**Hand-over after the visit to the school technology club**

The club wants a student-built, six-wheeled rover robot for its smart-city stand at a technology fair, and for patrols at school afterwards. It should measure air, light and weather, notice a flame at its side, look ahead and to either side without turning, and speak warnings. It has to see obstacles and kerbs in front of it. Visitors should be able to watch the running gear at work.

One machine, no repeat order. Money matters, but they accept a middle-priced product.

**Size and load**
- Travelling crate: 520 mm long, 480 mm wide, 420 mm high inside.
- No more than 5.5 kg, plus 0.5 kg of extra sensors on the roof later.

**Driving**
- At least 0.3 m/s on the flat.
- Ramps of 10°, door sills and cable covers up to 25 mm.
- Turn round in an aisle 700 mm wide.
- One hour on a charge, at an average of 25 W. The club keeps to 7.4 V packs.

**Safety**
- One button stops every movement while the computer keeps running.
- Stopped on a ramp, it must not run away.

**Surroundings**
- Halls and dry paved yards, cold mornings included. No rain.

**What they already own**
- A pocket loudspeaker, 86 x 71 x 32 mm, with its own cell. Pupils must get it out without tools.
- A single-board computer, 85 x 56 mm, with four holes on 58 x 49 mm.

**Our side**
We are a small prototype workshop. There is no money for moulds on a single machine. Pupils will put it together, and later rebuild the running gear, with hand tools at a school bench.

---

**What the floor and the crate ask for**

I size for 5.5 kg plus 0.5 kg of payload: 6 kg, or 59 N.

- Ramp: 59 N × sin 10° / 6 × 0.048 m = 0.08 N m a wheel.
- Turning on the spot: a tyre with a grip of 0.8 slips at 0.8 × 9.8 N × 0.048 m = 0.38 N m. This is the hardest regular duty.
- Uneven ground: one wheel may carry half the machine, 30 N.

**Keeping six wheels on the ground**

1. *Each wheel gets its own sprung leg.* With rigid axles, a 25 mm sill under the middle wheels would lift the front pair 50 mm.

2. *Each leg is a parallelogram.* A single swinging arm of the same length would tilt the wheel by 18° at the top of its travel. Two equal links, 104 mm between pivots and 32 mm apart, keep it upright. Travel is 30 mm up and 10 mm down.

3. *Kit shock absorbers carry the load.* At ride height the soft spring is squeezed from 49 to 41.4 mm, which gives 7.6 N at 1.0 N/mm. The strut's angle turns that into 4.8 N at the wheel. The front pair uses 1.46 N/mm springs, because loudspeaker, computer and battery sit forward. In all, 2 × 7.0 + 4 × 4.8 = 33 N, against an estimated 31 N of sprung weight. The strut's own ends are the stops.

**Turning without steering gear**

4. *The two sides run at different speeds.* Steered corner wheels would scrub less, but would add four more drives and need room to swing. The price is the 0.38 N m above.

5. *The motor lies above the wheel's axis, not on it.* A wheel on the motor's own shaft would load the gearbox bearing, and the motor is rated at only 0.24 N m. A 16:24 steel gear pair, 12 mm between axes, raises that to 0.33 N m after losses, and to about 0.6 N m at the 1.25 A current limit. Speed is 110 × 16/24 = 73 rpm, or 0.37 m/s.

6. *A separate axle carries the wheel.* It is 8 mm aluminium 7075, in two bearings 22 mm apart in a turned hub. Cross pins pass the torque: 0.6 N m across 8 mm is 75 N on each shear face, against 1.4 kN. The hub cap clamps the inner rings, so the wheel screw's force runs through metal and not through the nylon rim.

**A frame that pupils can rebuild**

7. *Frame and links are construction-kit beams at 8 mm pitch, joined by friction pins.* A one-piece chassis would be stiffer, but a worn pivot would scrap it. Here a pupil changes one beam. The pivots are plain 4.78 mm axles in 4.9 mm holes, so the legs have some play.

8. *Sintered nylon joins kit to machine.* Carriers, strut towers and braces have kit holes only where a pin or an axle goes.

9. *Heavy things hang low.* Battery and power board sit in trays under the side frames, and a driver board hangs under the frame at each axle. Their lowest screw heads are 68 mm above the floor, and still 37 mm with every leg at its upper stop.

**Showing the works**

10. *The deck is clear 3 mm polycarbonate, and lamps under it light the legs.* Aluminium would hide the running gear. Acrylic is cheaper, but turns brittle in frost. Polycarbonate discolours under a laser, so the panels are milled. There is one panel for each axle.

11. *The tower is a set of 8 mm square ABS posts and rails screwed to thin white acrylic.* A printed box would have to be reprinted for each new socket; here one sheet is recut. The posts carry the roof load down to a 10 mm base.

12. *Camera and flame sensor each turn on a micro servo.* The camera pans 90° to each side. Even 20 g at 26 mm on the probe arm needs only 0.005 N m, against 0.06 N m rated.

13. *The loudspeaker stands in a cradle that is open to the left.* Foam presses it down; it lifts over a 1.5 mm sill and slides out.

**Power that a button can cut**

14. *The pack is 7.4 V, 5 Ah.* That is 37 Wh, or 1.5 h at 25 W.

15. *The stop button drops a contactor that feeds all eight drives.* Relays then short the six wheel motors. The logic has its own converter, so the computer keeps running. A holding brake on each wheel would stop all creep, but adds six parts and a steady current. The ramp makes them necessary: springs must close them at every halt and whenever the drive rail goes dead, each with at least 0.16 N m at the wheel, twice what the ramp asks.

16. *Leads stay clear of moving links.* Each motor lead bows between the links and enters the strut tower through a slit between the inner pivots. Supply and data leads rise through one grommet in the rear deck.

**Making one machine without moulds**

- Sintered nylon: carriers, towers, braces, rims, boom and camera parts. Pin and axle holes are reamed, and the hollow boom housing has a hole to let powder out.
- Printed PETG: trays, the computer's case and the ranger holder, laid flat on the bed.
- Laser-cut sheet: tower walls, shelf, roof and base. The base's bolt and screw holes are drilled.
- Milled polycarbonate: deck.
- Sawn ABS bar: posts, rails and stays.
- Cut acetal: the boom's hanger and the sensor rack's posts.
- Turned aluminium: hub, spacer, axle and hub cap.
- Circuit boards: four designs, etched and placed.
- Bought: kit parts, gear motors, gears, bearings, tyres, servos, sensors, battery and charger.

**Order of assembly, and getting back in**

1. Pin strut towers between the cross beams; add side frames, nose and splices.
2. Build links and carriers. Grease the gear cases before the hubs close them.
3. Hang legs and struts, then fit the wheels.
4. Fit driver boards and both trays from below, with their leads plugged in.
5. Screw down the deck.
6. Build the tower's lower part on its base and bolt it through deck and frame.
7. Add rear wall, shelf, loudspeaker, boards, mast and roof.
8. Measure each supply, then test directions and the stop button with the wheels raised.

For service, a key reaches the four base bolts through 8 mm holes in roof, mast and shelf while a spanner holds their nuts, so the tower comes off whole once its leads are unplugged.

**Check against the brief**

- Crate: met. 462 x 432 x 373 mm.
- Mass, 5.5 kg: to be weighed. The working figure is 4.4 kg; a sum over the pieces comes nearer 4.9 kg, without the brakes.
- Roof payload, 0.5 kg: met; the deck settles slightly. Midway between the rails, 5 N stresses a 48 mm strip of the 3 mm roof to 5 × 112 / 4 / 72 = 1.9 N/mm², against about 70 for acrylic, and the posts take it from there. Extra sensors are fixed with M3 screws through four holes in the roof, 48 mm apart each way. These lie in front of the rack, clear of its leads and of the key's holes.
- Speed: met at 7.4 V, with 0.37 m/s at the motors' rated speed; it falls as the pack empties, to 0.3 m/s at about 6.0 V. Measure it with the pack nearly empty.
- Ramp, 10°: met. 0.08 N m needed, 0.33 N m rated. Even with all the mass at roof height, 299 mm, its line moves 53 mm downhill, and the end axles are 168 mm from the middle.
- Sills, 25 mm: clearance met, with 29.5 mm under the hubs' flanges. Climbing is to be tested. At a grip of 0.8 the front pair presses the edge with 19.6 / (0.48 + 0.8 × 0.88) = 16.6 N, which takes 0.8 × 16.6 / 2 × 0.048 = 0.32 N m a wheel.
- Aisle, 700 mm: met in width; turning on a grippy floor is to be tested. The deck's corners sweep 613 mm about the rover's middle. Turning can exceed the rated torque, so it is for short bursts; a long stall may open the 2 A resettable fuse of that axle.
- One hour at 25 W: the pack is large enough, but the average is to be tested. Logic at full load alone takes 5.2 V × 3.8 A = 20 W, and the brakes' steady current comes on top. All six together may draw 6 W at most: 37 Wh / (25 W + 6 W) = 1.2 h.
- 7.4 V pack: met.
- Stop button: met on the level, for all eight drives.
- No runaway: missed. With shorted motors it creeps down a ramp; chock it when parked, until the brakes are in.
- Sensing and warnings: every sensor has its place; ranges are to be tested. Kerbs are missed when approached askew: the drop sensor looks down 53 mm ahead of the front axle, but only in the middle, so beyond about 18° a front wheel gets there first. A further drop sensor must go ahead of each front wheel; these are not in the model yet.
- Visible running gear: met. The clear deck reaches 152 mm beyond the tower's base on each side, over the legs.
- Loudspeaker and computer: both fit, with 86.6 x 32.6 mm inside the cradle and 86 x 57 mm inside the case, and the loudspeaker comes out without tools.
- Dry halls and yards: met. There are no seals beyond the bearings' shields.
- Cold mornings: missed in frost. The deck is polycarbonate, milled instead of lasered, at a higher price, because acrylic would turn brittle; whether the tower's acrylic can stay has to be tested in the cold. If it cracks, walls, shelf, roof and base must become polycarbonate too. Until then, keep the rover indoors in frost.
- Hand tools: met for rebuilding frame and legs. The first assembly also needs a hot tip for the six threaded inserts and a vice for the press fits. Our workshop must do both jobs before the pupils start.
- Middle price: not costed. Six geared motors with encoders, six brakes and four board designs are likely to weigh most, and must be priced before we order.

The model that follows does not yet show the wheel brakes or the two further drop sensors. All must be in before we hand the rover over; whether the brakes fit between hub and rim is still to be checked.

design.py (build123d, millimetres) builds the pieces and their assembly, and ends with product, the parts list, where each made piece names the folder of its shop programs. Its other words: bodies: what moves as one, the first standing still; joins: how the copies of a body hold; joints: a tree, each at 0 in the pose drawn; stops: copies that meet at the end of a range; loops: pins that close a linkage; couples: gears, screws, belts and cables; rolls: how it runs on the floor; springs: their two ends; cables: drawn only; order: each copy with the way it comes from, and how far; show: about six seconds of the product at work; along: threaded on before the wire is fixed; carries: the load of its use; yearly: how many are made in a year; spec: the ratings, loads, sizes and flows of such a product; drives: what moves each axis; tools: tool points with their payload. Part 1 of 4:

FILE: design.py
"""THALES smart-city rover: six driven wheels on sprung parallel-link legs, a clear deck and a sensor tower.

The front, with the loudspeaker, is -y; the rover's left is +x.
"""

import functools
import math

from build123d import *


# Kit beam standard: 8 mm pitch, 4.9 holes counterbored on both faces, 4.8 axles and pins
PITCH = 8
KIT_BEAM_W, BEAM_T = 7.4, 7.8
KIT_GAP = PITCH - BEAM_T  # between one layer of beams and the next
PRINTED_W = 7.8  # a printed lug needs more wall round its hole than a moulded beam
KIT_HOLE, KIT_CBORE, KIT_CBORE_DEEP = 4.9, 6.2, 0.8
PRINTED_CBORE_DEEP = 1  # leaves a printed lug a margin for the pin's lip
KIT_AXLE, CROSS_D, CROSS_ARM = 4.8, 4.78, 1.8
AXLE_SEAT = 4.76  # reamed 3/16 inch: a cross axle sticks in strut tower and carrier, and the beams turn on it
PIVOT_AXLE_LONG, STRUT_AXLE_LONG = 9 * PITCH - KIT_GAP, 5 * PITCH - KIT_GAP
PIN_COLLAR, PIN_LIP, PIN_LIP_AT, PIN_BORE, PIN_SLIT = 6, 5.6, 7.15, 3.2, 1.2
PIN_RIDGE, PIN_RIDGE_W = 4.94, 0.8  # the ridges on its springy halves grip a kit hole
STOP_PIN_IN, STOP_PIN_HOLE, STOP_PIN_SEAT = 4, 6, 4.85  # the seat is tighter than a kit hole, as this end has no lip
BUSH_D, BUSH_LONG, BUSH_GRIP = 7.2, 4, 0.04
BUSH_GROOVE_W, BUSH_GROOVE_D = 1.2, 6.6
PLAY = 0.3  # end play of whatever swings on an axle
EDGE, LEAD_IN = 0.3, 0.5  # chamfers on turned ends and on the mouths of printed bores

# Holes for screws
PILOT_17, PILOT_22, CLEAR_22 = 1.4, 1.7, 2.4
PILOT_29, CLEAR_M3 = 2.3, 3.4
PETG_PILOT_22, PETG_PILOT_29 = 1.9, 2.5  # wider than in nylon, so that the bosses do not crack
CLEAR_M25, CLEAR_M4 = 2.9, 4.5
INSERT_D, INSERT_LONG, INSERT_SPARE = 5, 6, 1  # the hole that a heat-set insert melts into, and room under it for the melt
WASHER_T, SMALL_WASHER_T = 0.8, 0.5
BOARD_T, BOARD_R, BOARD_HOLE = 1.6, 2, 2.7

# Wheels
TYRE_D, TYRE_W, TYRE_WALL = 96, 46, 3
LUGS, LUG_HIGH, LUG_W, LUG_SKEW, LUG_START = 20, 3, 6, 28, 8
RIM_D, RIM_W, RIM_WALL, RIM_LIP = 48, 38, 2.4, 1.2
RIM_WINDOWS, RIM_WINDOW_D, RIM_WINDOW_R, RIM_HUB_D, RIM_BORE = 6, 7, 16, 20, 13
AXLE_PITCH = 21 * PITCH
AXLES_Y = (-AXLE_PITCH, 0, AXLE_PITCH)

# Legs: two equal links, one above the other
LINK = 13 * PITCH
LINK_GAP = 4 * PITCH
LINK_DROP = 55  # at ride height
LINK_Y = 3.5 * PITCH  # middle of each link beam from the middle of the leg
CHEEK_Y, LUG_Y = LINK_Y - PITCH, LINK_Y - 2 * PITCH  # the next layers inward: cross beams, uprights and braces, then the printed lugs
CHEEK_OUT, LUG_OUT = CHEEK_Y + BEAM_T / 2, LUG_Y + BEAM_T / 2
BRACE_FROM, BRACE_TO = 2 * PITCH, 8 * PITCH
BRACE_PINS = (3 * PITCH, BRACE_TO)
PIVOT_X = 6.5 * PITCH
PIVOT_BELOW = 12  # lower outer pivot under the wheel's axis
PIVOT_ABOVE = LINK_GAP - PIVOT_BELOW
STOP_PIN_Z = PIVOT_ABOVE - 2 * PITCH
WHEEL_Z = TYRE_D / 2
FRAME_LOW = WHEEL_Z - PIVOT_BELOW + LINK_DROP
FRAME_HIGH = FRAME_LOW + 5 * PITCH
LINK_ANGLE = math.degrees(math.asin(LINK_DROP / LINK))
CARRIER_X = PIVOT_X + LINK * math.cos(math.radians(LINK_ANGLE))
PIVOT_BUSH_Y = LINK_Y + BEAM_T / 2 + KIT_GAP
STRUT_BUSH_Y = LUG_OUT + KIT_GAP

# Struts: the kit's shock absorbers, from the strut tower to the upper outer pivot
TOWER_X, TOWER_Z = 13.5 * PITCH, FRAME_HIGH + PITCH / 2
STRUT_D, SEAT_D, SEAT_T, HIGH_SEAT, LOW_SEAT = 6, 8.4, 1.5, 21, 12  # spring seats, and their faces from the eyes
BODY_LONG, BODY_BORE, BODY_FLOOR, BODY_GUIDE = 37, 4.4, 7, 3.1
EYE_LONG, ROD_D, ROD_LONG, ROD_HEAD, ROD_HEAD_T = 21, 3, 30, 4.2, 2
SPRING_BORE, SPRING_FREE = 6.4, 49  # still seated at full droop
SPRING_WIRE, FRONT_SPRING_WIRE = 0.9, 1  # stiffer in front, under loudspeaker, boards and battery, so that the deck stands level
STRUT_BOSS_Y = BEAM_T / 2 + PLAY
STRUT_RUN, STRUT_RISE = CARRIER_X - TOWER_X, TOWER_Z - WHEEL_Z - PIVOT_ABOVE
STRUT_LONG = math.hypot(STRUT_RUN, STRUT_RISE)
STRUT_LEAN, STRUT_MOST_LEAN = math.degrees(math.atan2(STRUT_RUN, STRUT_RISE)), 51
STRUT_SHUT = EYE_LONG + BODY_LONG
STRUT_OPEN = EYE_LONG + ROD_LONG + BODY_LONG - BODY_FLOOR
SPRING_FITTED = STRUT_LONG - HIGH_SEAT - LOW_SEAT

# Wheel drive; places are along the wheel's axis, outward from the outer pivots
MOTOR_D, GEARBOX_LONG, CAN_LONG, ENCODER_LONG = 22, 20, 25, 7
MOTOR_BOSS, MOTOR_BOSS_SEAT, MOTOR_PCD = 12, 12.1, 17
MOTOR_SHAFT, MOTOR_SHAFT_LONG, MOTOR_FLAT, MOTOR_FLAT_LONG = 4, 12, 3.5, 8
MODULE, PINION_TEETH, GEAR_TEETH, BACKLASH = 0.6, 16, 24, 0.07  # the last stage, of stock gears
MOTOR_UP = MODULE * (PINION_TEETH + GEAR_TEETH) / 2  # the motor's axis above the wheel's
PINION_W, PINION_PLAY, GEAR_W, GEAR_HUB_D, GEAR_HUB_LONG = 6, 0.02, 5, 12, 6
PINION_BORE, PINION_FLAT = MOTOR_SHAFT + 2 * PINION_PLAY, MOTOR_FLAT - MOTOR_SHAFT / 2 + PINION_PLAY
MOTOR_FACE, MOTOR_WALL = -20, 3
PINION_AT = MOTOR_FACE + MOTOR_SHAFT_LONG - MOTOR_FLAT_LONG  # on the shoulder of the shaft's flat
GEAR_AT = PINION_AT + (PINION_W - GEAR_W) / 2
GEAR_TO, GEAR_PIN_AT = GEAR_AT + GEAR_W + GEAR_HUB_LONG, GEAR_AT + GEAR_W + GEAR_HUB_LONG / 2
GEAR_ROOM, PINION_ROOM, CASE_BELOW, CASE_ABOVE, CASE_HOOD = 17, 12.6, 11, 17, 20  # the closed gear case
CROSS_PIN_D, CROSS_PIN_LONG = 2, 12
SLEEVE_W, SLEEVE_BORE, SLEEVE_END = 26, 22.6, MOTOR_FACE - GEARBOX_LONG - CAN_LONG
SOCKET_AT = 3.5  # the motor's socket, behind the can
CAP_LONG, CAP_SCREW_AT, CAP_SCREW_SUNK = 9, 10, 2.5
CARRIER_FACE = 9
HUB_SEAT, HUB_PILOT_D, HUB_PILOT_LONG, HUB_FLANGE_D, HUB_FLANGE_T = 22, 21.9, 2, 37, 3
HUB_D, HUB_LONG, HUB_BORE, HUB_FLOAT = 20, 27, 14, 0.3
HUB_SCREWS = [(y, z) for y in (-12.5, 12.5) for z in (-6.5, 9)]
BEARING_BORE, BEARING_D, BEARING_W = 8, 16, 5  # bearing 688
BEARING_SEAT = BEARING_D - 0.01
HUB_FROM = CARRIER_FACE - HUB_PILOT_LONG
HUB_TO = HUB_FROM + HUB_LONG
SPACER_D, SPACER_BORE, SPACER_LONG = 10.5, 8.1, HUB_LONG - 2 * BEARING_W
SPACER_COLLAR, SPACER_END = HUB_BORE - 0.4, 5  # the collar keeps it on the hub's axis until the axle is in
AXLE_D, AXLE_END_D = 7.99, 7.97  # in the bearings; in gear and hub cap
COLLAR_D, COLLAR_LONG = 10, HUB_FROM - GEAR_TO
AXLE_THREAD_DEEP = 8
TYRE_AT, RIM_FACE = 38, 52
AXLE_LONG = RIM_FACE - 1.5 - HUB_FROM
HUB_CAP_D, HUB_CAP_T, HUB_CAP_RECESS, HUB_CAP_FLOOR, HUB_CAP_CHAMFER = 20, 4, 9, 2, 1
SPIGOT_D, SPIGOT_LONG, SPIGOT_NOSE, SPIGOT_DEEP = RIM_BORE + 0.08, RIM_FACE - HUB_TO, 1, 17.5  # the cap's knurled sleeve, through the rim to the bearing
DRIVE_SLOT_W, DRIVE_SLOT_DEEP, DRIVE_PIN_AT = CROSS_PIN_D + 0.1, 4.5, HUB_TO + 2.8

# Central frame, pinned together from kit parts: four cross beams at each axle, and a side frame each side between the axles
FRAME_LEVELS = (FRAME_LOW, FRAME_LOW + LINK_GAP)  # of the cross beams, whose end holes are the inner pivots
FRAME_X, FRAME_Z = PIVOT_X - PITCH, FRAME_LOW + LINK_GAP / 2
FRAME_HALF_LONG, FRAME_HALF_HIGH = 7 * PITCH, 3 * PITCH  # between the middles of its sides
FRAME_BOTTOM, FRAME_TOP = (FRAME_Z + s * (FRAME_HALF_HIGH + BEAM_T / 2) for s in (-1, 1))
BAY_Y = AXLE_PITCH / 2
DIAGONAL_ENDS = list(zip((0.5 * PITCH, 3.5 * PITCH), FRAME_LEVELS))  # three pitches across, four up, five long
SPLICE_X, SPLICE_LEVELS, SPLICE_PIN_Y = FRAME_X - PITCH, [z + PITCH for z in FRAME_LEVELS], PITCH / 2  # splices tie one side frame to the next
BEARER_HALF = 6 * PITCH
TOWER_FOOT, TOWER_WINDOW = FRAME_LOW - PRINTED_W / 2, (110, 126.5)
RIB_T, RIB_ROOT, BRIDGE_T, BRIDGE_TO = 3.2, 125, 2.4, 100  # the strut tower's outrigger
BOSS_D, BOSS_HIGH, DECK_BOSS_X = 10, 9.5, 84
TRAY_BOLTS = [(x, y) for y in (-4 * PITCH, 4 * PITCH) for x in (-FRAME_X, FRAME_X)]
TRAY_W, TRAY_LONG, TRAY_FLOOR, TRAY_RIM = 98, 104, 2.4, 8
TRAY_Z = FRAME_BOTTOM - TRAY_RIM
BATTERY_W, BATTERY_LONG, BATTERY_HIGH = 46, 92, 26
STRAP_W, STRAP_T, STRAP_Y = 12, 1.2, 22
DRIVER_LONG, DRIVER_W, DRIVER_TRAY_WALL, DRIVER_TRAY_RIM = 78, 42, 2, 12
DRIVER_TRAY_Z = TOWER_FOOT - 17
DRIVER_Z = DRIVER_TRAY_Z + 5.6
CLIP_Z = FRAME_Z  # a slit in the strut tower holds a motor's lead clear of the inner pivots
DRIVER_HOLES, DRIVER_TRAY_SCREWS = [(-14.5, 0), (14.5, 0)], [(-FRAME_X, 0), (FRAME_X, 0)]
DRIVER_PLUGS = {"motor": (28, 0), "lamp": (21.5, 3.5), "bus": (0, 3.5), "nose": (0, -4)}  # motor and lamp at both ends
LAMP_LONG, LAMP_W, LAMP_X, LAMP_Z = 40, 14, 79, 129
LAMP_HOLES, LAMP_PLUG = [(-8, 0), (15, 0)], (-16, 0)
POWER_W, POWER_LONG, POWER_Z = 64, 96, TRAY_Z + 8
POWER_HOLES = [(x, y) for x in (-26, 26) for y in (-26, 26)]
POWER_PLUGS = {"battery": (-17, -38), "thermistor": (-27.5, -38), "switch": (-17, 0), "stop": (14.5, 21), "front": (15.5, 42), "middle": (-1, 42),
               "rear": (-17.5, 42), "link": (27.5, 0), "charge": (-28, 8)}

# Nose
NOSE_BACK = AXLES_Y[0] - LINK_Y  # middle of the bracket's uprights
NOSE_W, NOSE_FRONT, NOSE_Z, NOSE_T = 46, -230, 90, 6
NOSE_Y = -216
NOSE_BOX_W, NOSE_BOX_HIGH, NOSE_FORK_HIGH = 26, 24, 18
NOSE_SCREWS = [(-9, 9), (9, 9)]
DROP_W, DROP_DEEP, DROP_HIGH = 52, 26, 13
NOSE_LEADS_W, NOSE_WINDOW_Y = 9, 9  # the leads' way through housing and platform
SENSOR_SOCKET_W, SENSOR_SOCKET_T, SENSOR_SOCKET_HIGH = 6, 2.9, 4.3  # JST SH, four ways
DROP_SOCKETS, INERTIAL_SOCKETS, INERTIAL_Y = [(0, NOSE_WINDOW_Y + s * 2) for s in (1, -1)], [(-4, 5), (4, 5)], -3  # in and out

# Deck: a panel over each axle
DECK_Z, DECK_T = FRAME_TOP + BEAM_T, 3
DECK_TOP = DECK_Z + DECK_T
DECK_X, DECK_FRONT, DECK_REAR, DECK_SEAM = 216, -240, 222, 2
DECK_NOTCH_X, DECK_NOTCH_Y, DECK_WING_X = 50, -200, 130
DECK_FRONT_R, DECK_REAR_R = 40, 10
DECK_SCREWS = [(x, y) for y in AXLES_Y for x in (-DECK_BOSS_X, DECK_BOSS_X)]
BASE_BOLTS = [(x, y) for y in (2 * PITCH - BAY_Y, BAY_Y + 4 * PITCH) for x in (-FRAME_X, FRAME_X)]  # through base, deck, bearer and side frame
KEY_WAY = 8  # holes over the base bolts, so that the tower comes off whole
GROMMET_Y, GROMMET_HOLE = 124, 20

# Tower: square posts, rails and stays, screwed to a thin panel on each side
SHEET_T, PANEL_T, BASE_T = 3, 2, 10
BASE_TOP = DECK_TOP + BASE_T
BASE_X, BASE_NOSE_X, BASE_FRONT, BASE_SHOULDER, BASE_REAR = 64, 44, -188, -140, 192
BASE_WINDOWS = [(0, -112, 48, 76), (0, 17, 92, 150), (0, 125, 68, 46), (0, 152, 92, 52)]  # middle, width, length
POST, POST_LONG, REAR_POST_LONG = 8, 132, 148
WALL_X = 56
WALL_OUT, WALL_IN = WALL_X + POST / 2, WALL_X - POST / 2
PANEL_IN, PANEL_PLAY = WALL_IN - PANEL_T, 0.2  # the posts bear base, shelf and roof, and the panels stay clear of them
POSTS_Y = FRONT_POST_Y, BOOM_Y, UNIT_POST_Y, FOURTH_POST_Y, REAR_POST_Y = -40, 36, 84, 136, 184
POST_SCREWS_AT, FOOT_PILOT, HEAD_PILOT = (16, 84), 11, 9  # from the foot
SHELF_Z, ROOF_Z = BASE_TOP + 92, BASE_TOP + POST_LONG + POST
BEARER_Z, EAVE_Z = SHELF_Z - POST / 2, ROOF_Z - POST / 2
RAIL_FRONT, BEARER_FRONT, GUSSET_FRONT, GUSSET_Z = FRONT_POST_Y - POST / 2, -152, -112, 222
RAIL_LONG, BEARER_LONG = REAR_POST_Y - FRONT_POST_Y, RAIL_FRONT - BEARER_FRONT
RAIL_SCREW_Y, BEARER_SCREWS_Y, CASE_SCREWS_Y = 160, (-104, -56), (-144, -96)
STAY_LEAN, STAY_SCREW_IN = 28, 14  # the front stay from upright, the upper stay from level
STAY_COS, STAY_TAN = math.cos(math.radians(STAY_LEAN)), math.tan(math.radians(STAY_LEAN))
STAY_END = POST / 2 / STAY_COS  # half of a mitred end
STAY_RISE, STAY_SPAN = SHELF_Z - POST - BASE_TOP, BOOM_Y - FRONT_POST_Y - POST
FRONT_STAY_LONG, UPPER_STAY_LONG = STAY_RISE / STAY_COS, STAY_SPAN / STAY_COS
FRONT_STAY_FOOT = (RAIL_FRONT - STAY_END - STAY_RISE * STAY_TAN, BASE_TOP)
UPPER_STAY_FOOT = (FRONT_POST_Y + POST / 2, ROOF_Z - POST - STAY_END - STAY_SPAN * STAY_TAN)
WINDOW_Z, WINDOW_HIGH, WINDOWS = 267, 32, [(56, 24), (114, 28), (160, 32)]  # middle and length
TAIL_LONG, TAIL_FOOT, TAIL_TOP, TAIL_SCREWS_Z = 33, 244, 287, (250, 283)
FRONT_WALL_Y, TABS_Z, TAB_W = -47, (176, 206), 20
REAR_WALL_Y, REAR_WALL_HIGH, REAR_SCREWS_Z = REAR_POST_Y + POST / 2, 86, (182, 228)
SWITCH_X, SWITCH_Z, CHARGE_Z = 24, 200, 174
START_AT, START_D, START_NUT_T = (0, CHARGE_Z), 12, 3
PANEL_X = 62  # half the width of roof and rear wall
SHELF_X, SHELF_FRONT, SHELF_REAR = 78, -166, -53
SHELF_TOP = SHELF_Z + SHEET_T
ROOF_FRONT, ROOF_REAR = -56, 178
ROOF_TOP = ROOF_Z + SHEET_T

# Loudspeaker and ranger
SPEAKER_W, SPEAKER_DEEP, SPEAKER_HIGH, SPEAKER_Y, SPEAKER_Z = 86, 32, 71, -124, 164
CRADLE_LIP, CRADLE_WALL, CRADLE_SILL = 4, 2, 1.5
SPEAKER_SOCKET_Z = 24
CRADLE_SCREWS = [(-36, SPEAKER_Y - 6), (36, SPEAKER_Y - 6)]
PAD_SQUEEZE = 0.6
RANGER_Y, RANGER_Z, RANGER_PITCH, RANGER_CAN, RANGER_CAN_LONG = -160, 181, 26, 16, 12
RANGER_W, RANGER_HIGH, RANGER_HOLES = 45, 20, [(-20.5, 8.25), (20.5, -8.25)]  # HC-SR04
RANGER_SCREWS = [(-16, RANGER_Y - 8), (16, RANGER_Y - 8)]
FILTER_AT, FILTER_HIGH = (-56, -122), 12

# Boards on the shelf: 85 x 56, holes on the single-board computer's 58 x 49 pattern
CARD_W, CARD_LONG = 56, 85
CARD_HOLES = [(x, y) for x in (-24.5, 24.5) for y in (-19, 39)]
CASE_X, CASE_Y, CASE_HIGH, CASE_WALL, CASE_FLOOR, CASE_BOSS = 44, -118, 28, 2.4, 2, 4
CASE_W, CASE_LONG = CARD_W + 1, CARD_LONG + 1  # inside
CARD_Z = SHELF_TOP + CASE_FLOOR + CASE_BOSS
SUPPLY_PORT_Y, DISPLAY_PORT_Y, AUDIO_PORT_Y = 31.9, 10.5, -11  # Raspberry Pi model B: the sockets on its long edge
CASE_PORTS = (-18, 38)  # the opening beside them
BOX_HIGH, LID_T, LID_PILLAR_D, LID_SCREW_FLOOR = 24, 2, 7, 3  # the controller's closed box
BOX_SLOT_X, BOX_SLOT_Z, BOX_SLOT_W, BOX_SLOT_HIGH = 5, 9.5, 32, 4.5
BOX_LEADS_Z, BOX_NOTCH_W = 18, 8  # where leads leave it, under the lid
CONTROLLER_PLUGS = {"link": (0, 37), "computer": (-23, 25), "pan": (-23, -4), "ranger": (23, -32), "hub": (23, 22), "speaker": (23, -9)}
STANDOFF_LONG, STANDOFF_AF, STANDOFF_DEEP = 35, 5.5, 8
MAST_Z, MAST_T = SHELF_TOP + STANDOFF_LONG, 3
MAST_LEGS = [(-7, -161), (8, -161), (8, -61), (-70, -61)]
RADIO_AT, RADIO_BOSS = (-43, -112), 3
RADIO_HOLES = [(x, y) for x in (-24.5, 24.5) for y in (-29, 29)]

# Micro servo, with a two-arm horn
SERVO_LONG, SERVO_W, SERVO_UP, SERVO_DOWN, SERVO_MID = 22.8, 12.2, 6.8, 15.9, -5.3
SERVO_EARS, SERVO_EAR_T, SERVO_HOLES = 32.3, 2.5, (-19.2, 8.6)
SERVO_COLLAR_TOP, SERVO_SPLINE = 10.8, 4.8
SERVO_LEAD_X, SERVO_LEAD_DOWN = SERVO_MID + SERVO_LONG / 2 + 2, 12  # where the lead leaves its sleeve
HORN_LONG, HORN_W, HORN_T, HORN_TOP, HORN_SCREW_AT = 19, 7.5, 2.5, 15, 7

# Camera
PAN_Y, PAN_Z = -126, 293
HEAD_Z = PAN_Z + HORN_TOP
NECK_W, NECK_LONG, NECK_HIGH = 28, 56, 9
HEAD_SECTIONS = [(-5, 13, 60, 45), (1, 14, 64, 49), (7, 14, 60, 46), (12, 13, 46, 35), (14.5, 11, 26, 20)]  # above the horn, ahead of it, length, width
HEAD_WALL, HEAD_FLOOR, HEAD_HIGH = 1.6, 3.5, 21
CAMERA_AHEAD, CAMERA_Z, CAMERA_LAMP_X, CAMERA_SCREW_X, CAMERA_SCREW_Z = 12, 335, 21, 4, 325.5
PAN_RANGE = (-90, 90)

# Sensor rack
RACK_Y, RACK_X, RACK_POST_D, RACK_POST_BORE = 48, 46, 7, 4.2
RACK_LOW_POST, RACK_HIGH_POST = 21, 32
BAR_LONG, BAR_W, BAR_T, MODULE_X = 102, 24, 5, 29
BARS_Z = (ROOF_TOP + RACK_LOW_POST, ROOF_TOP + RACK_LOW_POST + BAR_T + RACK_HIGH_POST)
MODULE_HOLES, MODULE_FLOOR = [(-8, 6), (8, -6)], 2
SENSOR_HUB_Y, SENSOR_HUB_Z = UNIT_POST_Y, 265
WALL_UNIT_W, WALL_UNIT_HIGH, WALL_UNIT_T = 26, 36, 8  # the sensor hub outside one side wall, and the charger inside the other
WALL_UNIT_SCREW_AT = 9

# Side boom and probe
HANGER_T, HANGER_HALF, ROOT_BOLTS_Z = 8, 32, (188, 207)
HANGER_BOLTS, ROOT_BOLTS = [(BOOM_Y + s * HANGER_HALF, EAVE_Z) for s in (-1, 1)], [(BOOM_Y, z) for z in ROOT_BOLTS_Z]
ROOT_X = -WALL_OUT - HANGER_T - PITCH / 2  # the first hole of the boom's beams
TILT_X, TILT_Y, TILT_Z = -122, BOOM_Y - LUG_OUT, 188
BOOM_LEVELS, BOOM_STAY_Z, BOOM_STAY_LONG, BOOM_STAY_FALL = (TILT_Z - 1.5 * PITCH, TILT_Z + 1.5 * PITCH), 214, 5 * PITCH, 10
BOOM_STAY_END = (ROOT_X - BOOM_STAY_LONG * math.cos(math.radians(BOOM_STAY_FALL)), BOOM_STAY_Z - BOOM_STAY_LONG * math.sin(math.radians(BOOM_STAY_FALL)))
ROOT_PINS = [(ROOT_X, z) for z in (*BOOM_LEVELS, BOOM_STAY_Z)]
HOUSING_PINS = [(ROOT_X - k * PITCH, z) for z in BOOM_LEVELS for k in (2, 3)] + [BOOM_STAY_END]
HOUSING_FROM, HOUSING_FOOT, HOUSING_TOP, HOUSING_WALL = ROOT_X - 1.5 * PITCH, 172, 212, 1.8
HOUSING_SECTIONS = [(0, 16, 16), (17, 13, 15), (2 * LUG_OUT, -2, 8)]  # from the front face, beyond the tilt axis, and the radius of the outer corners
COVER_D, COVER_HIGH, COVER_NECK_W, COVER_NECK_LONG, COVER_SCREW_Z = 30, 11.5, 15.4, 44, 5.5
ARM_HUB_D, ARM_T = 26, 5
PROBE_AT, PROBE_LEAN, PROBE_LONG, PROBE_W, PROBE_SCREW_AT = (-26, 3), 26, 48, 13, 8
TILT_RANGE = (-20, 90)

UP = (Align.CENTER, Align.CENTER, Align.MIN)
DOWN = (Align.CENTER, Align.CENTER, Align.MAX)
CUT = Mode.SUBTRACT
SIDES = (1, -1)


def link_swing(strut_long):
    """Degrees that the links rise from ride height when the strut has this length."""
    dx, dz = TOWER_X - PIVOT_X, TOWER_Z - FRAME_LOW - LINK_GAP
    reach = math.hypot(dx, dz)
    between = math.acos((reach**2 + LINK**2 - strut_long**2) / (2 * reach * LINK))
    return LINK_ANGLE - math.degrees(between - math.atan2(dz, dx))


BUMP, DROOP = link_swing(STRUT_SHUT), link_swing(STRUT_OPEN)


# ---------------------------------------------------------------- features that many pieces share


def level(z):
    return Plane.XY.offset(z)


def across(y):
    """The upright plane at y, drawn in x and z; it faces the front."""
    return Plane.XZ.offset(-y)


def along(x):
    """The upright plane at x, drawn in y and z; it faces +x."""
    return Plane.YZ.offset(x)


def pad(plane, centres, w, h, amount, r=0, mode=Mode.ADD):
    """Rectangles with corner radius r, extruded from the plane."""
    with BuildSketch(plane) as outline:
        with Locations(*centres):
            RectangleRounded(w, h, r) if r else Rectangle(w, h)
    extrude(outline.sketch, amount=amount, dir=plane.z_dir, mode=mode)


def boss(plane, centres, d, amount, mode=Mode.ADD):
    """Circles, extruded from the plane."""
    with BuildSketch(plane) as outline:
        with Locations(*centres):
            Circle(d / 2)
    extrude(outline.sketch, amount=amount, dir=plane.z_dir, mode=mode)


def bore(plane, centres, d, amount):
    boss(plane, centres, d, amount, CUT)


def lead_in(plane, centres, d):
    """Chamfers the mouths of bores that run against the plane's normal."""
    with Locations(*[plane.location * Pos(u, v) for u, v in centres]):
        Cone(d / 2, d / 2 + LEAD_IN, LEAD_IN, align=DOWN, mode=CUT)


def d_bore(plane, d, flat, amount):
    """A bore with a flat on its +y side, that far from the axis."""
    with BuildSketch(plane) as outline:
        Circle(d / 2)
        with Locations((0, flat + d / 2)):
            Rectangle(d, d, mode=CUT)
    extrude(outline.sketch, amount=amount, dir=plane.z_dir, mode=CUT)


def turned(profile, mode=Mode.ADD):
    """A profile of (radius, z) corners, revolved about z."""
    with BuildSketch(Plane.XZ) as section:
        Polygon(*profile, align=None)
    revolve(section.sketch, Axis.Z, mode=mode)


def drilled(plane, d, deep):
    """A blind hole against the plane's normal, ending in the drill's point."""
    with Locations(plane.location):
        Cylinder(d / 2, deep, align=DOWN, mode=CUT)
    with Locations(plane.offset(-deep).location):
        Cone(0, d / 2, d / 2 / math.tan(math.radians(59)), align=DOWN, mode=CUT)


def beams(plane, runs, w=PRINTED_W):
    """Bars one layer thick, with round ends, along each run of two points, centred on the plane."""
    with BuildSketch(plane) as outline:
        for (u0, v0), (u1, v1) in runs:
            with Locations(((u0 + u1) / 2, (v0 + v1) / 2)):
                SlotCenterToCenter(math.hypot(u1 - u0, v1 - v0), w, rotation=math.degrees(math.atan2(v1 - v0, u1 - u0)))
    extrude(outline.sketch, amount=BEAM_T / 2, dir=plane.z_dir, both=True)


@functools.cache
def kit_hole(deep):
    with BuildPart() as hole:
        Cylinder(KIT_HOLE / 2, BEAM_T)
        with Locations(*[(0, 0, s * (BEAM_T - deep) / 2) for s in SIDES]):
            Cylinder(KIT_CBORE / 2, deep)
    return hole.part


def perforate(*patterns, deep=PRINTED_CBORE_DEEP):
    """Kit holes; each pattern is the middle plane of some beams and the centres on it."""
    with Locations(*[plane.location * Pos(u, v) for plane, centres in patterns for u, v in centres]):
        add(kit_hole(deep), mode=CUT)


def kit_beam(holes):
    """Moulded kit beam, along +x from its first hole; the holes run along y."""
    with BuildPart() as beam:
        beams(Plane.XZ, [((0, 0), ((holes - 1) * PITCH, 0))], KIT_BEAM_W)
        perforate((Plane.XZ, [(k * PITCH, 0) for k in range(holes)]), deep=KIT_CBORE_DEEP)
    return beam.part


# ---------------------------------------------------------------- legs


def make_link_beam():
    return kit_beam(LINK // PITCH + 1)


def make_short_beam():
    """The upright between the outer pivots, and the boom's lower beams."""
    return kit_beam(LINK_GAP // PITCH + 1)


def brace(rungs):
    """Two cheeks that lie inside the link beams, joined by rungs."""
    with BuildPart() as part:
        for s in SIDES:
            beams(across(s * CHEEK_Y), [((BRACE_FROM, 0), (BRACE_TO, 0))])
        pad(across(CHEEK_Y), [(x, 0) for x in rungs], PRINTED_W, PRINTED_W, 2 * CHEEK_Y, 1)
        if len(rungs) > 1:
            with BuildSketch() as cross:
                with Locations((sum(rungs) / 2, 0)):
                    for s in SIDES:
                        Rectangle(rungs[1] - rungs[0] + 2, 3, rotation=s * 32)
            extrude(cross.sketch, amount=2, both=True)
        perforate(*[(across(s * CHEEK_Y), [(x, 0) for x in BRACE_PINS]) for s in SIDES])
    return part.part


def make_upper_brace():
    return brace((BRACE_FROM, BRACE_TO - PITCH))


def make_lower_brace():
    """Open toward the wheel, where the motor swings through."""
    return brace((BRACE_FROM,))


def make_friction_pin():
    """Kit pin: a collar in the middle, and a slit end in each beam, whose lip snaps into the far counterbore."""
    r, collar, lip = KIT_AXLE / 2, PIN_COLLAR / 2, PIN_LIP / 2
    end = [(collar, KIT_CBORE_DEEP), (r, KIT_CBORE_DEEP), (r, PIN_LIP_AT), (lip, PIN_LIP_AT), (lip, PIN_LIP_AT + 0.15), (r - 0.1, BEAM_T), (PIN_BORE / 2, BEAM_T)]
    with BuildPart() as pin:
        turned(end + [(x, -z) for x, z in reversed(end)])
        pad(across(PIN_RIDGE_W / 2), [(a * (PIN_RIDGE - 0.4) / 2, b * 4.5) for a in SIDES for b in SIDES], 0.4, 3, PIN_RIDGE_W)
        with Locations((0, 0, BEAM_T), (0, 0, -BEAM_T)):
            Box(PIN_SLIT, PIN_COLLAR, 11, mode=CUT)
    return pin.part


def make_stop_pin():
    """Kit pin with a stop bush for a head. It passes the upright, and its end sticks in the carrier, whose face is z = 0."""
    r, rib, end, head, top = KIT_AXLE / 2, PIN_RIDGE / 2, -STOP_PIN_IN, BUSH_D / 2, PITCH + BEAM_T
    with BuildPart() as pin:
        turned([(0, end), (r - EDGE, end), (rib, end + LEAD_IN), (rib, 0), (r, LEAD_IN), (r, PITCH), (head, PITCH), (head, PITCH + 1.5), (PIN_COLLAR / 2, PITCH + 1.5),
                (PIN_COLLAR / 2, top - 1.5), (head, top - 1.5), (head, top), (0, top)])
        bore(level(end), [(0, 0)], PIN_BORE, STOP_PIN_IN + BEAM_T)
        extrude(Pos(0, 0, top) * kit_cross(), amount=BEAM_T - 1, dir=(0, 0, -1), mode=CUT)
    return pin.part


def kit_cross(less=0):
    with BuildSketch() as cross:
        for turn in (0, 90):
            Rectangle(CROSS_D + 1, CROSS_ARM - less, rotation=turn)
        Circle((CROSS_D - less) / 2, mode=Mode.INTERSECT)
    return cross.sketch


def cross_axle(long):
    """Moulded kit axle, about z."""
    r, end = CROSS_D / 2, long / 2
    with BuildPart() as rod:
        extrude(kit_cross(), amount=end, dir=(0, 0, 1), both=True)
        for s in SIDES:
            turned([(r - LEAD_IN, s * end), (r + LEAD_IN, s * end), (r + LEAD_IN, s * (end - 2 * LEAD_IN))], CUT)
    return rod.part


def make_pivot_axle():
    return cross_axle(PIVOT_AXLE_LONG)


def make_strut_axle():
    return cross_axle(STRUT_AXLE_LONG)


def make_bush():
    """Kit half bush, whose cross hole grips the axle."""
    with BuildPart() as bush:
        Cylinder(BUSH_D / 2, BUSH_LONG, align=UP)
        with Locations((0, 0, BUSH_LONG / 2)):
            Cylinder(BUSH_D / 2, BUSH_GROOVE_W, mode=CUT)
            Cylinder(BUSH_GROOVE_D / 2, BUSH_GROOVE_W)
        extrude(kit_cross(BUSH_GRIP), amount=BUSH_LONG, dir=(0, 0, 1), mode=CUT)
    return bush.part


def strut_half(long, face):
    """Along +z from the eye: a shank with a spring seat."""
    r, seat = STRUT_D / 2, SEAT_D / 2
    turned([(0, 0), (r, 0), (r, face - SEAT_T), (seat, face - SEAT_T), (seat, face), (r, face), (r, long - EDGE), (r - EDGE, long), (0, long)])
    boss(across(BEAM_T / 2), [(0, 0)], KIT_BEAM_W, BEAM_T)
    bore(across(BEAM_T / 2), [(0, 0)], KIT_HOLE, BEAM_T)


def make_strut_body():
    """The rod's head runs in the bore, whose floor is the droop stop."""
    head_room = STRUT_SHUT - EYE_LONG - ROD_LONG - ROD_HEAD_T - LEAD_IN
    with BuildPart() as body:
        strut_half(BODY_LONG, HIGH_SEAT)
        bore(level(head_room), [(0, 0)], BODY_BORE, BODY_LONG - BODY_FLOOR - head_room)
        bore(level(BODY_LONG), [(0, 0)], BODY_GUIDE, -BODY_FLOOR)
    return body.part


def make_strut_plunger():
    """The shoulder under the rod is the bump stop."""
    with BuildPart() as plunger:
        strut_half(EYE_LONG, LOW_SEAT)
        boss(level(EYE_LONG), [(0, 0)], ROD_D, ROD_LONG)
        boss(level(EYE_LONG + ROD_LONG), [(0, 0)], ROD_HEAD, ROD_HEAD_T)
    return plunger.part


def tube(d, hole, long):
    with BuildPart() as part:
        Cylinder(d / 2, long, align=UP)
        Hole(hole / 2)
    return part.part


def make_strut_spring():
    return tube(SPRING_BORE + 2 * SPRING_WIRE, SPRING_BORE, SPRING_FITTED)


def make_front_spring():
    return tube(SPRING_BORE + 2 * FRONT_SPRING_WIRE, SPRING_BORE, SPRING_FITTED)


MOTOR_SCREWS = [(s * MOTOR_PCD / 2, 0) for s in SIDES]
CAP_SCREWS = [(s * CAP_SCREW_AT, s * CAP_SCREW_AT) for s in SIDES]


def round_motor(centres):
    return [(y, z + MOTOR_UP) for y, z in centres]


def make_carrier():
    """Lies between a leg's two uprights, with the motor's sleeve and the gear case, which the motor closes on one side and the hub on the other.

    The wheel's axis is x; the outer pivots are at x = 0.
    """
    inside, wall, motor = MOTOR_FACE + MOTOR_WALL, 4, round_motor([(0, 0)])
    run, eye, pinion_to = [((0, -PIVOT_BELOW), (0, PIVOT_ABOVE))], [(0, PIVOT_ABOVE)], PINION_AT + PINION_W + 0.8
    strut = Plane(Pos(0, 0, PIVOT_ABOVE) * Rot(0, -STRUT_MOST_LEAN, 0))
    with BuildPart() as carrier:
        pad(along(SLEEVE_END), motor, SLEEVE_W, SLEEVE_W, inside - SLEEVE_END, 2.5)
        pad(along(MOTOR_FACE), [(0, (CASE_ABOVE - CASE_BELOW) / 2)], SLEEVE_W, CASE_ABOVE + CASE_BELOW, CARRIER_FACE - MOTOR_FACE, 2.5)  # gear case
        boss(along(inside), motor, 2 * (CASE_HOOD - MOTOR_UP), -wall - inside)  # its hood over the pinion
        pad(along(-wall - 2), [(0, 0)], 2 * LUG_OUT, SLEEVE_W, CARRIER_FACE + wall + 2, 2.5)
        boss(across(LUG_OUT), run[0], PRINTED_W, 2 * LUG_OUT)
        for s in SIDES:
            beams(across(s * LUG_Y), run)
        boss(across(STRUT_BOSS_Y), eye, KIT_BEAM_W + 1.6, 2 * STRUT_BOSS_Y, CUT)  # room for the strut's eye,
        pad(strut, [(0, 0)], STRUT_D + 2, 2 * STRUT_BOSS_Y, LOW_SEAT, mode=CUT)  # and for its shank at full bump
        bore(across(LUG_OUT), run[0], AXLE_SEAT, 2 * LUG_OUT)
        for s in SIDES:
            bore(across(s * LUG_OUT), [(0, STOP_PIN_Z)], STOP_PIN_SEAT, s * STOP_PIN_HOLE)
        bore(along(SLEEVE_END), motor, SLEEVE_BORE, MOTOR_FACE - SLEEVE_END)
        bore(along(MOTOR_FACE), motor, MOTOR_BOSS_SEAT, MOTOR_WALL)
        bore(along(MOTOR_FACE), round_motor(MOTOR_SCREWS), CLEAR_M25, MOTOR_WALL)
        bore(along(inside), motor, PINION_ROOM, pinion_to - inside)
        bore(along(inside), motor, MOTOR_SHAFT + 2, MOTOR_SHAFT_LONG - MOTOR_WALL + 0.7)
        bore(along(inside), [(0, 0)], GEAR_ROOM, wall - inside)
        bore(along(inside), round_motor(MOTOR_SCREWS), 5, CARRIER_FACE - inside)  # the key's way to the motor screws, under the hub's flange
        bore(along(wall), [(0, 0)], HUB_SEAT, CARRIER_FACE - wall)
        lead_in(along(CARRIER_FACE), [(0, 0)], HUB_SEAT)
        lead_in(Plane((SLEEVE_END, 0, MOTOR_UP), z_dir=(-1, 0, 0)), [(0, 0)], SLEEVE_BORE)
        bore(along(CARRIER_FACE), HUB_SCREWS, PILOT_29, -11)
        bore(along(SLEEVE_END), round_motor(CAP_SCREWS), PILOT_22, 8)
    return carrier.part


def make_motor_cap():
    """Covers the encoder, along -x from the sleeve's end."""
    with BuildPart() as cap:
        pad(along(0), [(0, 0)], SLEEVE_W, SLEEVE_W, -CAP_LONG, 2.5)
        bore(along(0), [(0, 0)], MOTOR_D - 1, 1.5 - CAP_LONG)
        pad(level(0), [(-3.5, 0)], 7, 14, SLEEVE_W, mode=CUT)  # the lead's plug
        bore(along(0), CAP_SCREWS, CLEAR_22, -CAP_LONG)
        pad(along(-CAP_LONG), [(1.15 * y, 1.15 * z) for y, z in CAP_SCREWS], 8, 8, CAP_SCREW_SUNK, 2.5, CUT)  # the heads lie clear of the lower brace
    return cap.part


def make_gear_motor():
    """Gearbox, can and encoder run down -z from the flange; the socket faces +y."""
    end = -GEARBOX_LONG - CAN_LONG
    with BuildPart() as motor:
        Cylinder(MOTOR_D / 2, GEARBOX_LONG, align=DOWN)
        chamfer(motor.edges().filter_by(GeomType.CIRCLE), 0.4)
        boss(level(-GEARBOX_LONG), [(0, 0)], MOTOR_D - 0.2, -CAN_LONG)
        boss(level(end), [(0, 0)], MOTOR_D - 2, -ENCODER_LONG)
        pad(level(end - SOCKET_AT + 2.5), [(0, 9)], 13, 6, -5)  # six-way socket
        boss(Plane.XY, [(0, 0)], MOTOR_BOSS, 2)
        bore(Plane.XY, MOTOR_SCREWS, 2.5, -4)
        bore(level(2), [(0, 0)], MOTOR_SHAFT + 0.1, -6)
    return motor.part


def make_gear_motor_shaft():
    with BuildPart() as shaft:
        boss(level(-3.9), [(0, 0)], MOTOR_SHAFT, MOTOR_SHAFT_LONG + 3.9)
        chamfer(shaft.edges().group_by(Axis.Z)[-1], 0.4)
        pad(level(MOTOR_SHAFT_LONG), [(0, MOTOR_FLAT)], MOTOR_SHAFT, MOTOR_SHAFT, -MOTOR_FLAT_LONG, mode=CUT)
    return shaft.part


def make_hub():
    """Along +z from the pilot's end. The outer seat is deeper, so that the spacer alone sets the bearings apart."""
    pilot, flange, barrel, seat = HUB_PILOT_D / 2, HUB_FLANGE_D / 2, HUB_D / 2, BEARING_SEAT / 2
    top, far = HUB_PILOT_LONG + HUB_FLANGE_T, HUB_LONG - BEARING_W - HUB_FLOAT
    with BuildPart() as hub:
        turned([(seat + EDGE, 0), (pilot - EDGE, 0), (pilot, EDGE), (pilot, HUB_PILOT_LONG), (flange, HUB_PILOT_LONG), (flange, top), (barrel, top),
                (barrel, HUB_LONG - EDGE), (barrel - EDGE, HUB_LONG), (seat + EDGE, HUB_LONG), (seat, HUB_LONG - EDGE), (seat, far),
                (HUB_BORE / 2, far), (HUB_BORE / 2, BEARING_W), (seat, BEARING_W), (seat, EDGE)])
        bore(level(top), HUB_SCREWS, CLEAR_M3, -HUB_FLANGE_T)
    return hub.part


def make_bearing_spacer():
    """About z, from one inner ring to the other."""
    hole, r = SPACER_BORE / 2, SPACER_D / 2
    half = [(hole, LEAD_IN), (hole + LEAD_IN, 0), (r, 0), (r, SPACER_END), (SPACER_COLLAR / 2 - EDGE, SPACER_END), (SPACER_COLLAR / 2, SPACER_END + EDGE)]
    with BuildPart() as spacer:
        turned(half + [(x, SPACER_LONG - z) for x, z in reversed(half)])
    return spacer.part


def make_bearing_inner_ring():
    return tube(10.6, BEARING_BORE, BEARING_W)


def make_bearing_outer_ring():
    with BuildPart() as ring:
        Cylinder(BEARING_D / 2, BEARING_W, align=UP)
        Hole(5.4)
        bore(Plane.XY, [(0, 0)], 13.6, 0.3)
        bore(level(BEARING_W), [(0, 0)], 13.6, -0.3)
    return ring.part


def gear_outline(teeth):
    """Involute teeth at 20 degrees, the first on +x."""
    angle, pitch_r = math.radians(20), MODULE * teeth / 2
    base_r, tip_r, root_r = pitch_r * math.cos(angle), pitch_r + MODULE, pitch_r - 1.25 * MODULE
    thick = MODULE * math.pi / 2 - BACKLASH

    def flank(r, side, tooth):
        roll = math.acos(min(base_r / r, 1))
        turn = tooth * 2 * math.pi / teeth + side * (thick / 2 / pitch_r + math.tan(angle) - angle - math.tan(roll) + roll)
        return r * math.cos(turn), r * math.sin(turn)

    radii = (base_r, (base_r + tip_r) / 2, tip_r)
    with BuildSketch() as outline:
        with BuildLine():
            for k in range(teeth):
                Line(flank(root_r, -1, k), flank(base_r, -1, k))
                ThreePointArc(*[flank(r, -1, k) for r in radii])
                RadiusArc(flank(tip_r, -1, k), flank(tip_r, 1, k), -tip_r)
                ThreePointArc(*[flank(r, 1, k) for r in reversed(radii)])
                Polyline(flank(base_r, 1, k), flank(root_r, 1, k), flank(root_r, -1, (k + 1) % teeth))
        make_face()
    return outline.sketch


def make_pinion():
    """Its D-shaped bore takes the motor's flat; retaining compound keeps it on."""
    with BuildPart() as pinion:
        extrude(gear_outline(PINION_TEETH), amount=PINION_W, dir=(0, 0, 1))
        d_bore(Plane.XY, PINION_BORE, PINION_FLAT, PINION_W)
    return pinion.part


def make_wheel_gear():
    """Along +z from the teeth's inner face; the cross hole lies along x."""
    with BuildPart() as gear:
        extrude(Rot(0, 0, 180 / GEAR_TEETH) * gear_outline(GEAR_TEETH), amount=GEAR_W, dir=(0, 0, 1))
        boss(level(GEAR_W), [(0, 0)], GEAR_HUB_D, GEAR_HUB_LONG)
        Hole(BEARING_BORE / 2)
        bore(along(-GEAR_HUB_D), [(0, GEAR_PIN_AT - GEAR_AT)], CROSS_PIN_D, 2 * GEAR_HUB_D)
    return gear.part


def make_cross_pin():
    """Slotted spring pin along x, as pressed in; the slot faces -y."""
    with BuildPart() as pin:
        boss(along(-CROSS_PIN_LONG / 2), [(0, 0)], CROSS_PIN_D, CROSS_PIN_LONG)
        chamfer(pin.edges().filter_by(GeomType.CIRCLE), 0.2)
        bore(along(-CROSS_PIN_LONG / 2), [(0, 0)], CROSS_PIN_D - 0.8, CROSS_PIN_LONG)
        pad(along(-CROSS_PIN_LONG / 2), [(-CROSS_PIN_D / 2, 0)], CROSS_PIN_D, 0.24, CROSS_PIN_LONG, mode=CUT)
    return pin.part


AXLE_CROSS_HOLES = (GEAR_PIN_AT - HUB_FROM, DRIVE_PIN_AT - HUB_FROM)


def make_wheel_axle():
    """Along +z from the collar's shoulder. One cross pin takes the torque from the gear, the other hands it to the hub cap."""
    collar, r, end, inner = COLLAR_D / 2, AXLE_D / 2, AXLE_END_D / 2, GEAR_AT - HUB_FROM
    with BuildPart() as shaft:
        turned([(0, inner), (end - EDGE, inner), (end, inner + EDGE), (end, -COLLAR_LONG), (collar, -COLLAR_LONG), (collar, 0), (r, 0), (r, HUB_LONG),
                (end, HUB_LONG + LEAD_IN), (end, AXLE_LONG - LEAD_IN), (end - LEAD_IN, AXLE_LONG), (0, AXLE_LONG)])
        drilled(level(AXLE_LONG), 3.3, AXLE_THREAD_DEEP + 2)
        bore(level(AXLE_LONG), [(0, 0)], 4, -AXLE_THREAD_DEEP)  # M4
        bore(along(-COLLAR_D), [(0, z) for z in AXLE_CROSS_HOLES], CROSS_PIN_D, 2 * COLLAR_D)
    return shaft.part


def make_rim():
    """About z, centred on the tyre; the outside is +z. It is pressed on the hub cap's knurl, and bears none of the screw's force."""
    r, half, inner = RIM_D / 2, RIM_W / 2, RIM_D / 2 - RIM_WALL
    face, back, hole = RIM_FACE - TYRE_AT, HUB_TO + 2 - TYRE_AT, RIM_BORE / 2
    with BuildPart() as rim:
        turned([(hole, back), (RIM_HUB_D / 2, back), (RIM_HUB_D / 2, face - 6), (inner, face - 6), (inner, -half),
                (r + RIM_LIP, -half), (r + RIM_LIP, 2 - half), (r, 2 - half), (r, half - 2), (r + RIM_LIP, half - 2), (r + RIM_LIP, half),
                (inner, half), (inner - 1, face - 2), (HUB_CAP_D / 2 + 1, face - 2), (HUB_CAP_D / 2, face), (hole + LEAD_IN, face), (hole, face - LEAD_IN)])
        with PolarLocations(RIM_WINDOW_R, RIM_WINDOWS):
            Hole(RIM_WINDOW_D / 2)
    return rim.part


def tyre_section(crown, half, seat, bead):
    """A balloon section from the beads on the rim, over the bulging walls, to the crown."""
    with BuildSketch(Plane.XZ) as section:
        with BuildLine():
            for s in SIDES:
                ThreePointArc((seat, s * bead), (seat + 6, s * (half - 1)), (crown - 9, s * half))
                ThreePointArc((crown - 9, s * half), (crown - 4, s * (half - 2.5)), (crown - 1.2, s * (half - 8)))
            ThreePointArc((crown - 1.2, half - 8), (crown, 0), (crown - 1.2, 8 - half))
            Line((seat, bead), (seat, -bead))
        make_face()
    return section.sketch

def make_tyre():
    """Hollow carcass with two staggered rows of chevron lugs that wrap the shoulders."""
    crown, half, seat, bead = TYRE_D / 2, TYRE_W / 2, RIM_D / 2 + 0.05, RIM_W / 2 - 2
    with BuildPart() as lug:
        revolve(tyre_section(crown, half, seat, bead), Axis.Z)
        with BuildSketch(along(crown - 11)):
            skew = (half + 2) * math.tan(math.radians(LUG_SKEW))
            Polygon((-skew / 2 - LUG_W / 2, -1), (-skew / 2 + LUG_W / 2, -1), (skew / 2 + LUG_W / 2, half + 1), (skew / 2 - LUG_W / 2, half + 1), align=None)
        extrude(amount=12, mode=Mode.INTERSECT)
        revolve(tyre_section(crown - LUG_HIGH - 1, half - 2, seat, bead - 1), Axis.Z, mode=CUT)
    with BuildPart() as tyre:
        revolve(tyre_section(crown - LUG_HIGH, half - 1, seat, bead), Axis.Z)
        revolve(tyre_section(crown - LUG_HIGH - TYRE_WALL, half - 1 - TYRE_WALL, seat - 0.5, bead - 5), Axis.Z, mode=CUT)
        rows = (lug.part, lug.part.mirror(Plane.XY))
        add([rows[k % 2].rotate(Axis.Z, LUG_START + k * 180 / LUGS, transform=True) for k in range(2 * LUGS)])
    return tyre.part


def make_hub_cap():
    """A flange on the rim's face, z = 0, and a sleeve whose nose clamps the bearings' inner rings. The slot takes the axle's cross pin."""
    r, nose, flange, end = SPIGOT_D / 2, SPACER_D / 2, HUB_CAP_D / 2, -SPIGOT_LONG
    with BuildPart() as cap:
        turned([(0, end), (nose, end), (nose, end + SPIGOT_NOSE), (r - LEAD_IN, end + SPIGOT_NOSE), (r, end + SPIGOT_NOSE + LEAD_IN), (r, 0), (flange, 0),
                (flange, HUB_CAP_T - HUB_CAP_CHAMFER), (flange - HUB_CAP_CHAMFER, HUB_CAP_T), (0, HUB_CAP_T)])
        turned([(0, end), (BEARING_BORE / 2 + EDGE, end), (BEARING_BORE / 2, end + EDGE), (BEARING_BORE / 2, end + SPIGOT_DEEP), (0, end + SPIGOT_DEEP)], CUT)
        bore(level(HUB_CAP_FLOOR), [(0, 0)], HUB_CAP_RECESS, HUB_CAP_T)
        Hole(CLEAR_M4 / 2)
        pad(level(end), [(0, 0)], HUB_CAP_D, DRIVE_SLOT_W, DRIVE_SLOT_DEEP, mode=CUT)
    return cap.part


# ---------------------------------------------------------------- central frame


def make_cross_beam():
    return kit_beam(round(2 * PIVOT_X / PITCH) + 1)


def make_diagonal():
    return kit_beam(round(math.dist(*DIAGONAL_ENDS) / PITCH) + 1)


def make_splice():
    return kit_beam(round(2 * LINK_Y / PITCH) + 1)


def make_deck_bearer():
    return kit_beam(2 * BEARER_HALF // PITCH + 1)


def make_side_frame():
    """Moulded kit frame about the origin, long in y; its holes run through the face and through the edge by turns."""
    long, high = FRAME_HALF_LONG, FRAME_HALF_HIGH
    face = [(y, s * high) for s in SIDES for y in range(-long, long + 1, 2 * PITCH)] + [(a * long, b * PITCH) for a in SIDES for b in SIDES]
    with BuildPart() as frame:
        pad(along(-BEAM_T / 2), [(0, 0)], 2 * long + BEAM_T, 2 * high + BEAM_T, BEAM_T, KIT_BEAM_W / 2)
        pad(along(-BEAM_T / 2), [(0, 0)], 2 * long - BEAM_T, 2 * high - BEAM_T, BEAM_T, mode=CUT)
        perforate((Plane.YZ, face), *[(level(s * high), [(0, y) for y in range(PITCH - long, long, 2 * PITCH)]) for s in SIDES],
                  *[(across(s * long), [(0, z) for z in range(PITCH - high, high, 2 * PITCH)]) for s in SIDES], deep=KIT_CBORE_DEEP)
    return frame.part


INNER_PIVOTS, TOWER_PINS = ([(x, z) for z in FRAME_LEVELS] for x in (PIVOT_X, SPLICE_X))
STRUT_TOP = (TOWER_X, TOWER_Z)
LAMP_SCREWS = [(LAMP_X + x, y) for x, y in LAMP_HOLES]


def make_strut_tower():
    """Pinned between the cross beams at each leg. Its outrigger bears the strut's top, the lamp and the deck. Heights are from the floor."""
    back, low, high = FRAME_X - BEAM_T / 2, *TOWER_WINDOW
    tip, deck_boss = TOWER_X + PRINTED_W / 2, [(DECK_BOSS_X, 0)]
    with BuildPart() as tower:
        pad(along(back), [(0, (TOWER_FOOT + DECK_Z) / 2)], 2 * LUG_OUT, DECK_Z - TOWER_FOOT, BEAM_T)
        for s in SIDES:
            beams(across(s * LUG_Y), zip(TOWER_PINS, INNER_PIVOTS))
            with BuildSketch(across(s * LUG_OUT)):  # ribs
                Polygon((FRAME_X, RIB_ROOT), (PIVOT_X, RIB_ROOT), (TOWER_X, TOWER_Z - PRINTED_W / 2), (tip, TOWER_Z), (tip, DECK_Z), (FRAME_X, DECK_Z), align=None)
            extrude(amount=RIB_T, dir=(0, -s, 0))
            boss(across(s * LUG_OUT), [STRUT_TOP], PRINTED_W + 0.4, s * (LUG_OUT - STRUT_BOSS_Y))
        pad(level(DECK_Z), [((FRAME_X + BRIDGE_TO) / 2, 0)], BRIDGE_TO - FRAME_X, 2 * LUG_OUT, -BRIDGE_T)
        boss(level(DECK_Z), LAMP_SCREWS, 5.5, LAMP_Z - DECK_Z)
        boss(level(DECK_Z), deck_boss, BOSS_D, -BOSS_HIGH)
        pad(along(back), [(0, (low + high) / 2)], 2 * (LUG_OUT - BEAM_T), high - low, BEAM_T, 2, CUT)  # the plugs' way
        pad(along(back), [(0, CLIP_Z)], 5.4, 1.8, BEAM_T, mode=CUT)  # clip for the motor's lead
        pad(level(CLIP_Z), [(FRAME_X, 0)], BEAM_T, 1.4, low - CLIP_Z, mode=CUT)
        bore(across(LUG_OUT), [*INNER_PIVOTS, STRUT_TOP], AXLE_SEAT, 2 * LUG_OUT)
        perforate(*[(across(s * LUG_Y), TOWER_PINS) for s in SIDES], (along(FRAME_X), [(SPLICE_PIN_Y, z) for z in SPLICE_LEVELS]))
        bore(level(DECK_Z), deck_boss, INSERT_D, -INSERT_LONG - INSERT_SPARE)
        bore(level(DECK_Z), deck_boss, CLEAR_M4, -INSERT_LONG - 2 * INSERT_SPARE)
        lead_in(level(DECK_Z), deck_boss, INSERT_D)
        bore(level(LAMP_Z), LAMP_SCREWS, PILOT_22, 6)
        bore(level(TOWER_FOOT), DRIVER_TRAY_SCREWS[1:], PILOT_29, 9)
    return tower.part


def tray():
    """Floor, rim and the four bosses by which it is bolted under the side frames."""
    pad(Plane.XY, [(0, 0)], TRAY_W, TRAY_LONG, TRAY_RIM, 6)
    pad(level(TRAY_FLOOR), [(0, 0)], TRAY_W - 4, TRAY_LONG - 4, TRAY_RIM, 4, CUT)
    boss(Plane.XY, TRAY_BOLTS, BOSS_D - 1, TRAY_RIM)
    bore(Plane.XY, TRAY_BOLTS, CLEAR_M4, TRAY_RIM)


def make_battery_tray():
    with BuildPart() as part:
        tray()
        pad(level(TRAY_FLOOR), [(0, s * (BATTERY_LONG / 2 + 2.4)) for s in SIDES], 30, 4, TRAY_RIM - TRAY_FLOOR)  # end stops
        pad(Plane.XY, [(a * (BATTERY_W / 2 + 1), b * STRAP_Y) for a in SIDES for b in SIDES], 2, STRAP_W + 1, TRAY_FLOOR, mode=CUT)
    return part.part


def make_board_tray():
    with BuildPart() as part:
        tray()
        boss(Plane.XY, POWER_HOLES, 6, POWER_Z - TRAY_Z)
        bore(level(POWER_Z - TRAY_Z), POWER_HOLES, PETG_PILOT_22, -6.5)
        pad(Plane.XY, [(0, y) for y in range(-36, 37, 12)], 36, 4, TRAY_FLOOR, 1.5, CUT)  # vents
    return part.part


def make_driver_tray():
    """Holds a driver board on two bosses and a ledge at each end, and hangs under the two strut towers of its axle."""
    long, w, seat = DRIVER_LONG + 1, DRIVER_W + 1, DRIVER_Z - DRIVER_TRAY_Z
    with BuildPart() as part:
        pad(Plane.XY, [(0, 0)], long + 2 * DRIVER_TRAY_WALL, w + 2 * DRIVER_TRAY_WALL, DRIVER_TRAY_RIM, 4)
        boss(Plane.XY, DRIVER_TRAY_SCREWS, 8, TOWER_FOOT - DRIVER_TRAY_Z)
        pad(level(DRIVER_TRAY_WALL), [(0, 0)], long - 4, w, DRIVER_TRAY_RIM, 2, CUT)
        pad(level(seat), [(0, 0)], long, w, DRIVER_TRAY_RIM, 2, CUT)
        boss(Plane.XY, DRIVER_HOLES, 6, seat)
        bore(Plane.XY, DRIVER_HOLES, PETG_PILOT_22, seat)
        bore(Plane.XY, DRIVER_TRAY_SCREWS, CLEAR_M3, TOWER_FOOT - DRIVER_TRAY_Z)
        pad(Plane.XY, [(x, -13) for x in range(-30, 31, 10)], 3, 10, DRIVER_TRAY_WALL, 1, CUT)  # vents under the bridges
    return part.part


def make_battery():
    with BuildPart() as pack:
        Box(BATTERY_W, BATTERY_LONG, BATTERY_HIGH, align=UP)
        fillet(pack.edges().filter_by(Axis.Y), 2)
    return pack.part


def make_battery_strap():
    """Round the pack and under the tray's floor."""
    high = BATTERY_HIGH + TRAY_FLOOR
    with BuildPart() as strap:
        pad(across(STRAP_W / 2), [(0, high / 2)], BATTERY_W + 2 * STRAP_T, high + 2 * STRAP_T, STRAP_W, STRAP_T)
        pad(across(STRAP_W / 2), [(0, high / 2)], BATTERY_W, high, STRAP_W, mode=CUT)
    return strap.part


def board(w, long, holes):
    with BuildPart() as bare:
        pad(Plane.XY, [(0, 0)], w, long, BOARD_T, BOARD_R)
        bore(Plane.XY, holes, BOARD_HOLE, BOARD_T)
    return bare.part


def make_driver_board():
    return board(DRIVER_LONG, DRIVER_W, DRIVER_HOLES)


def make_lamp_board():
    return board(LAMP_LONG, LAMP_W, LAMP_HOLES)
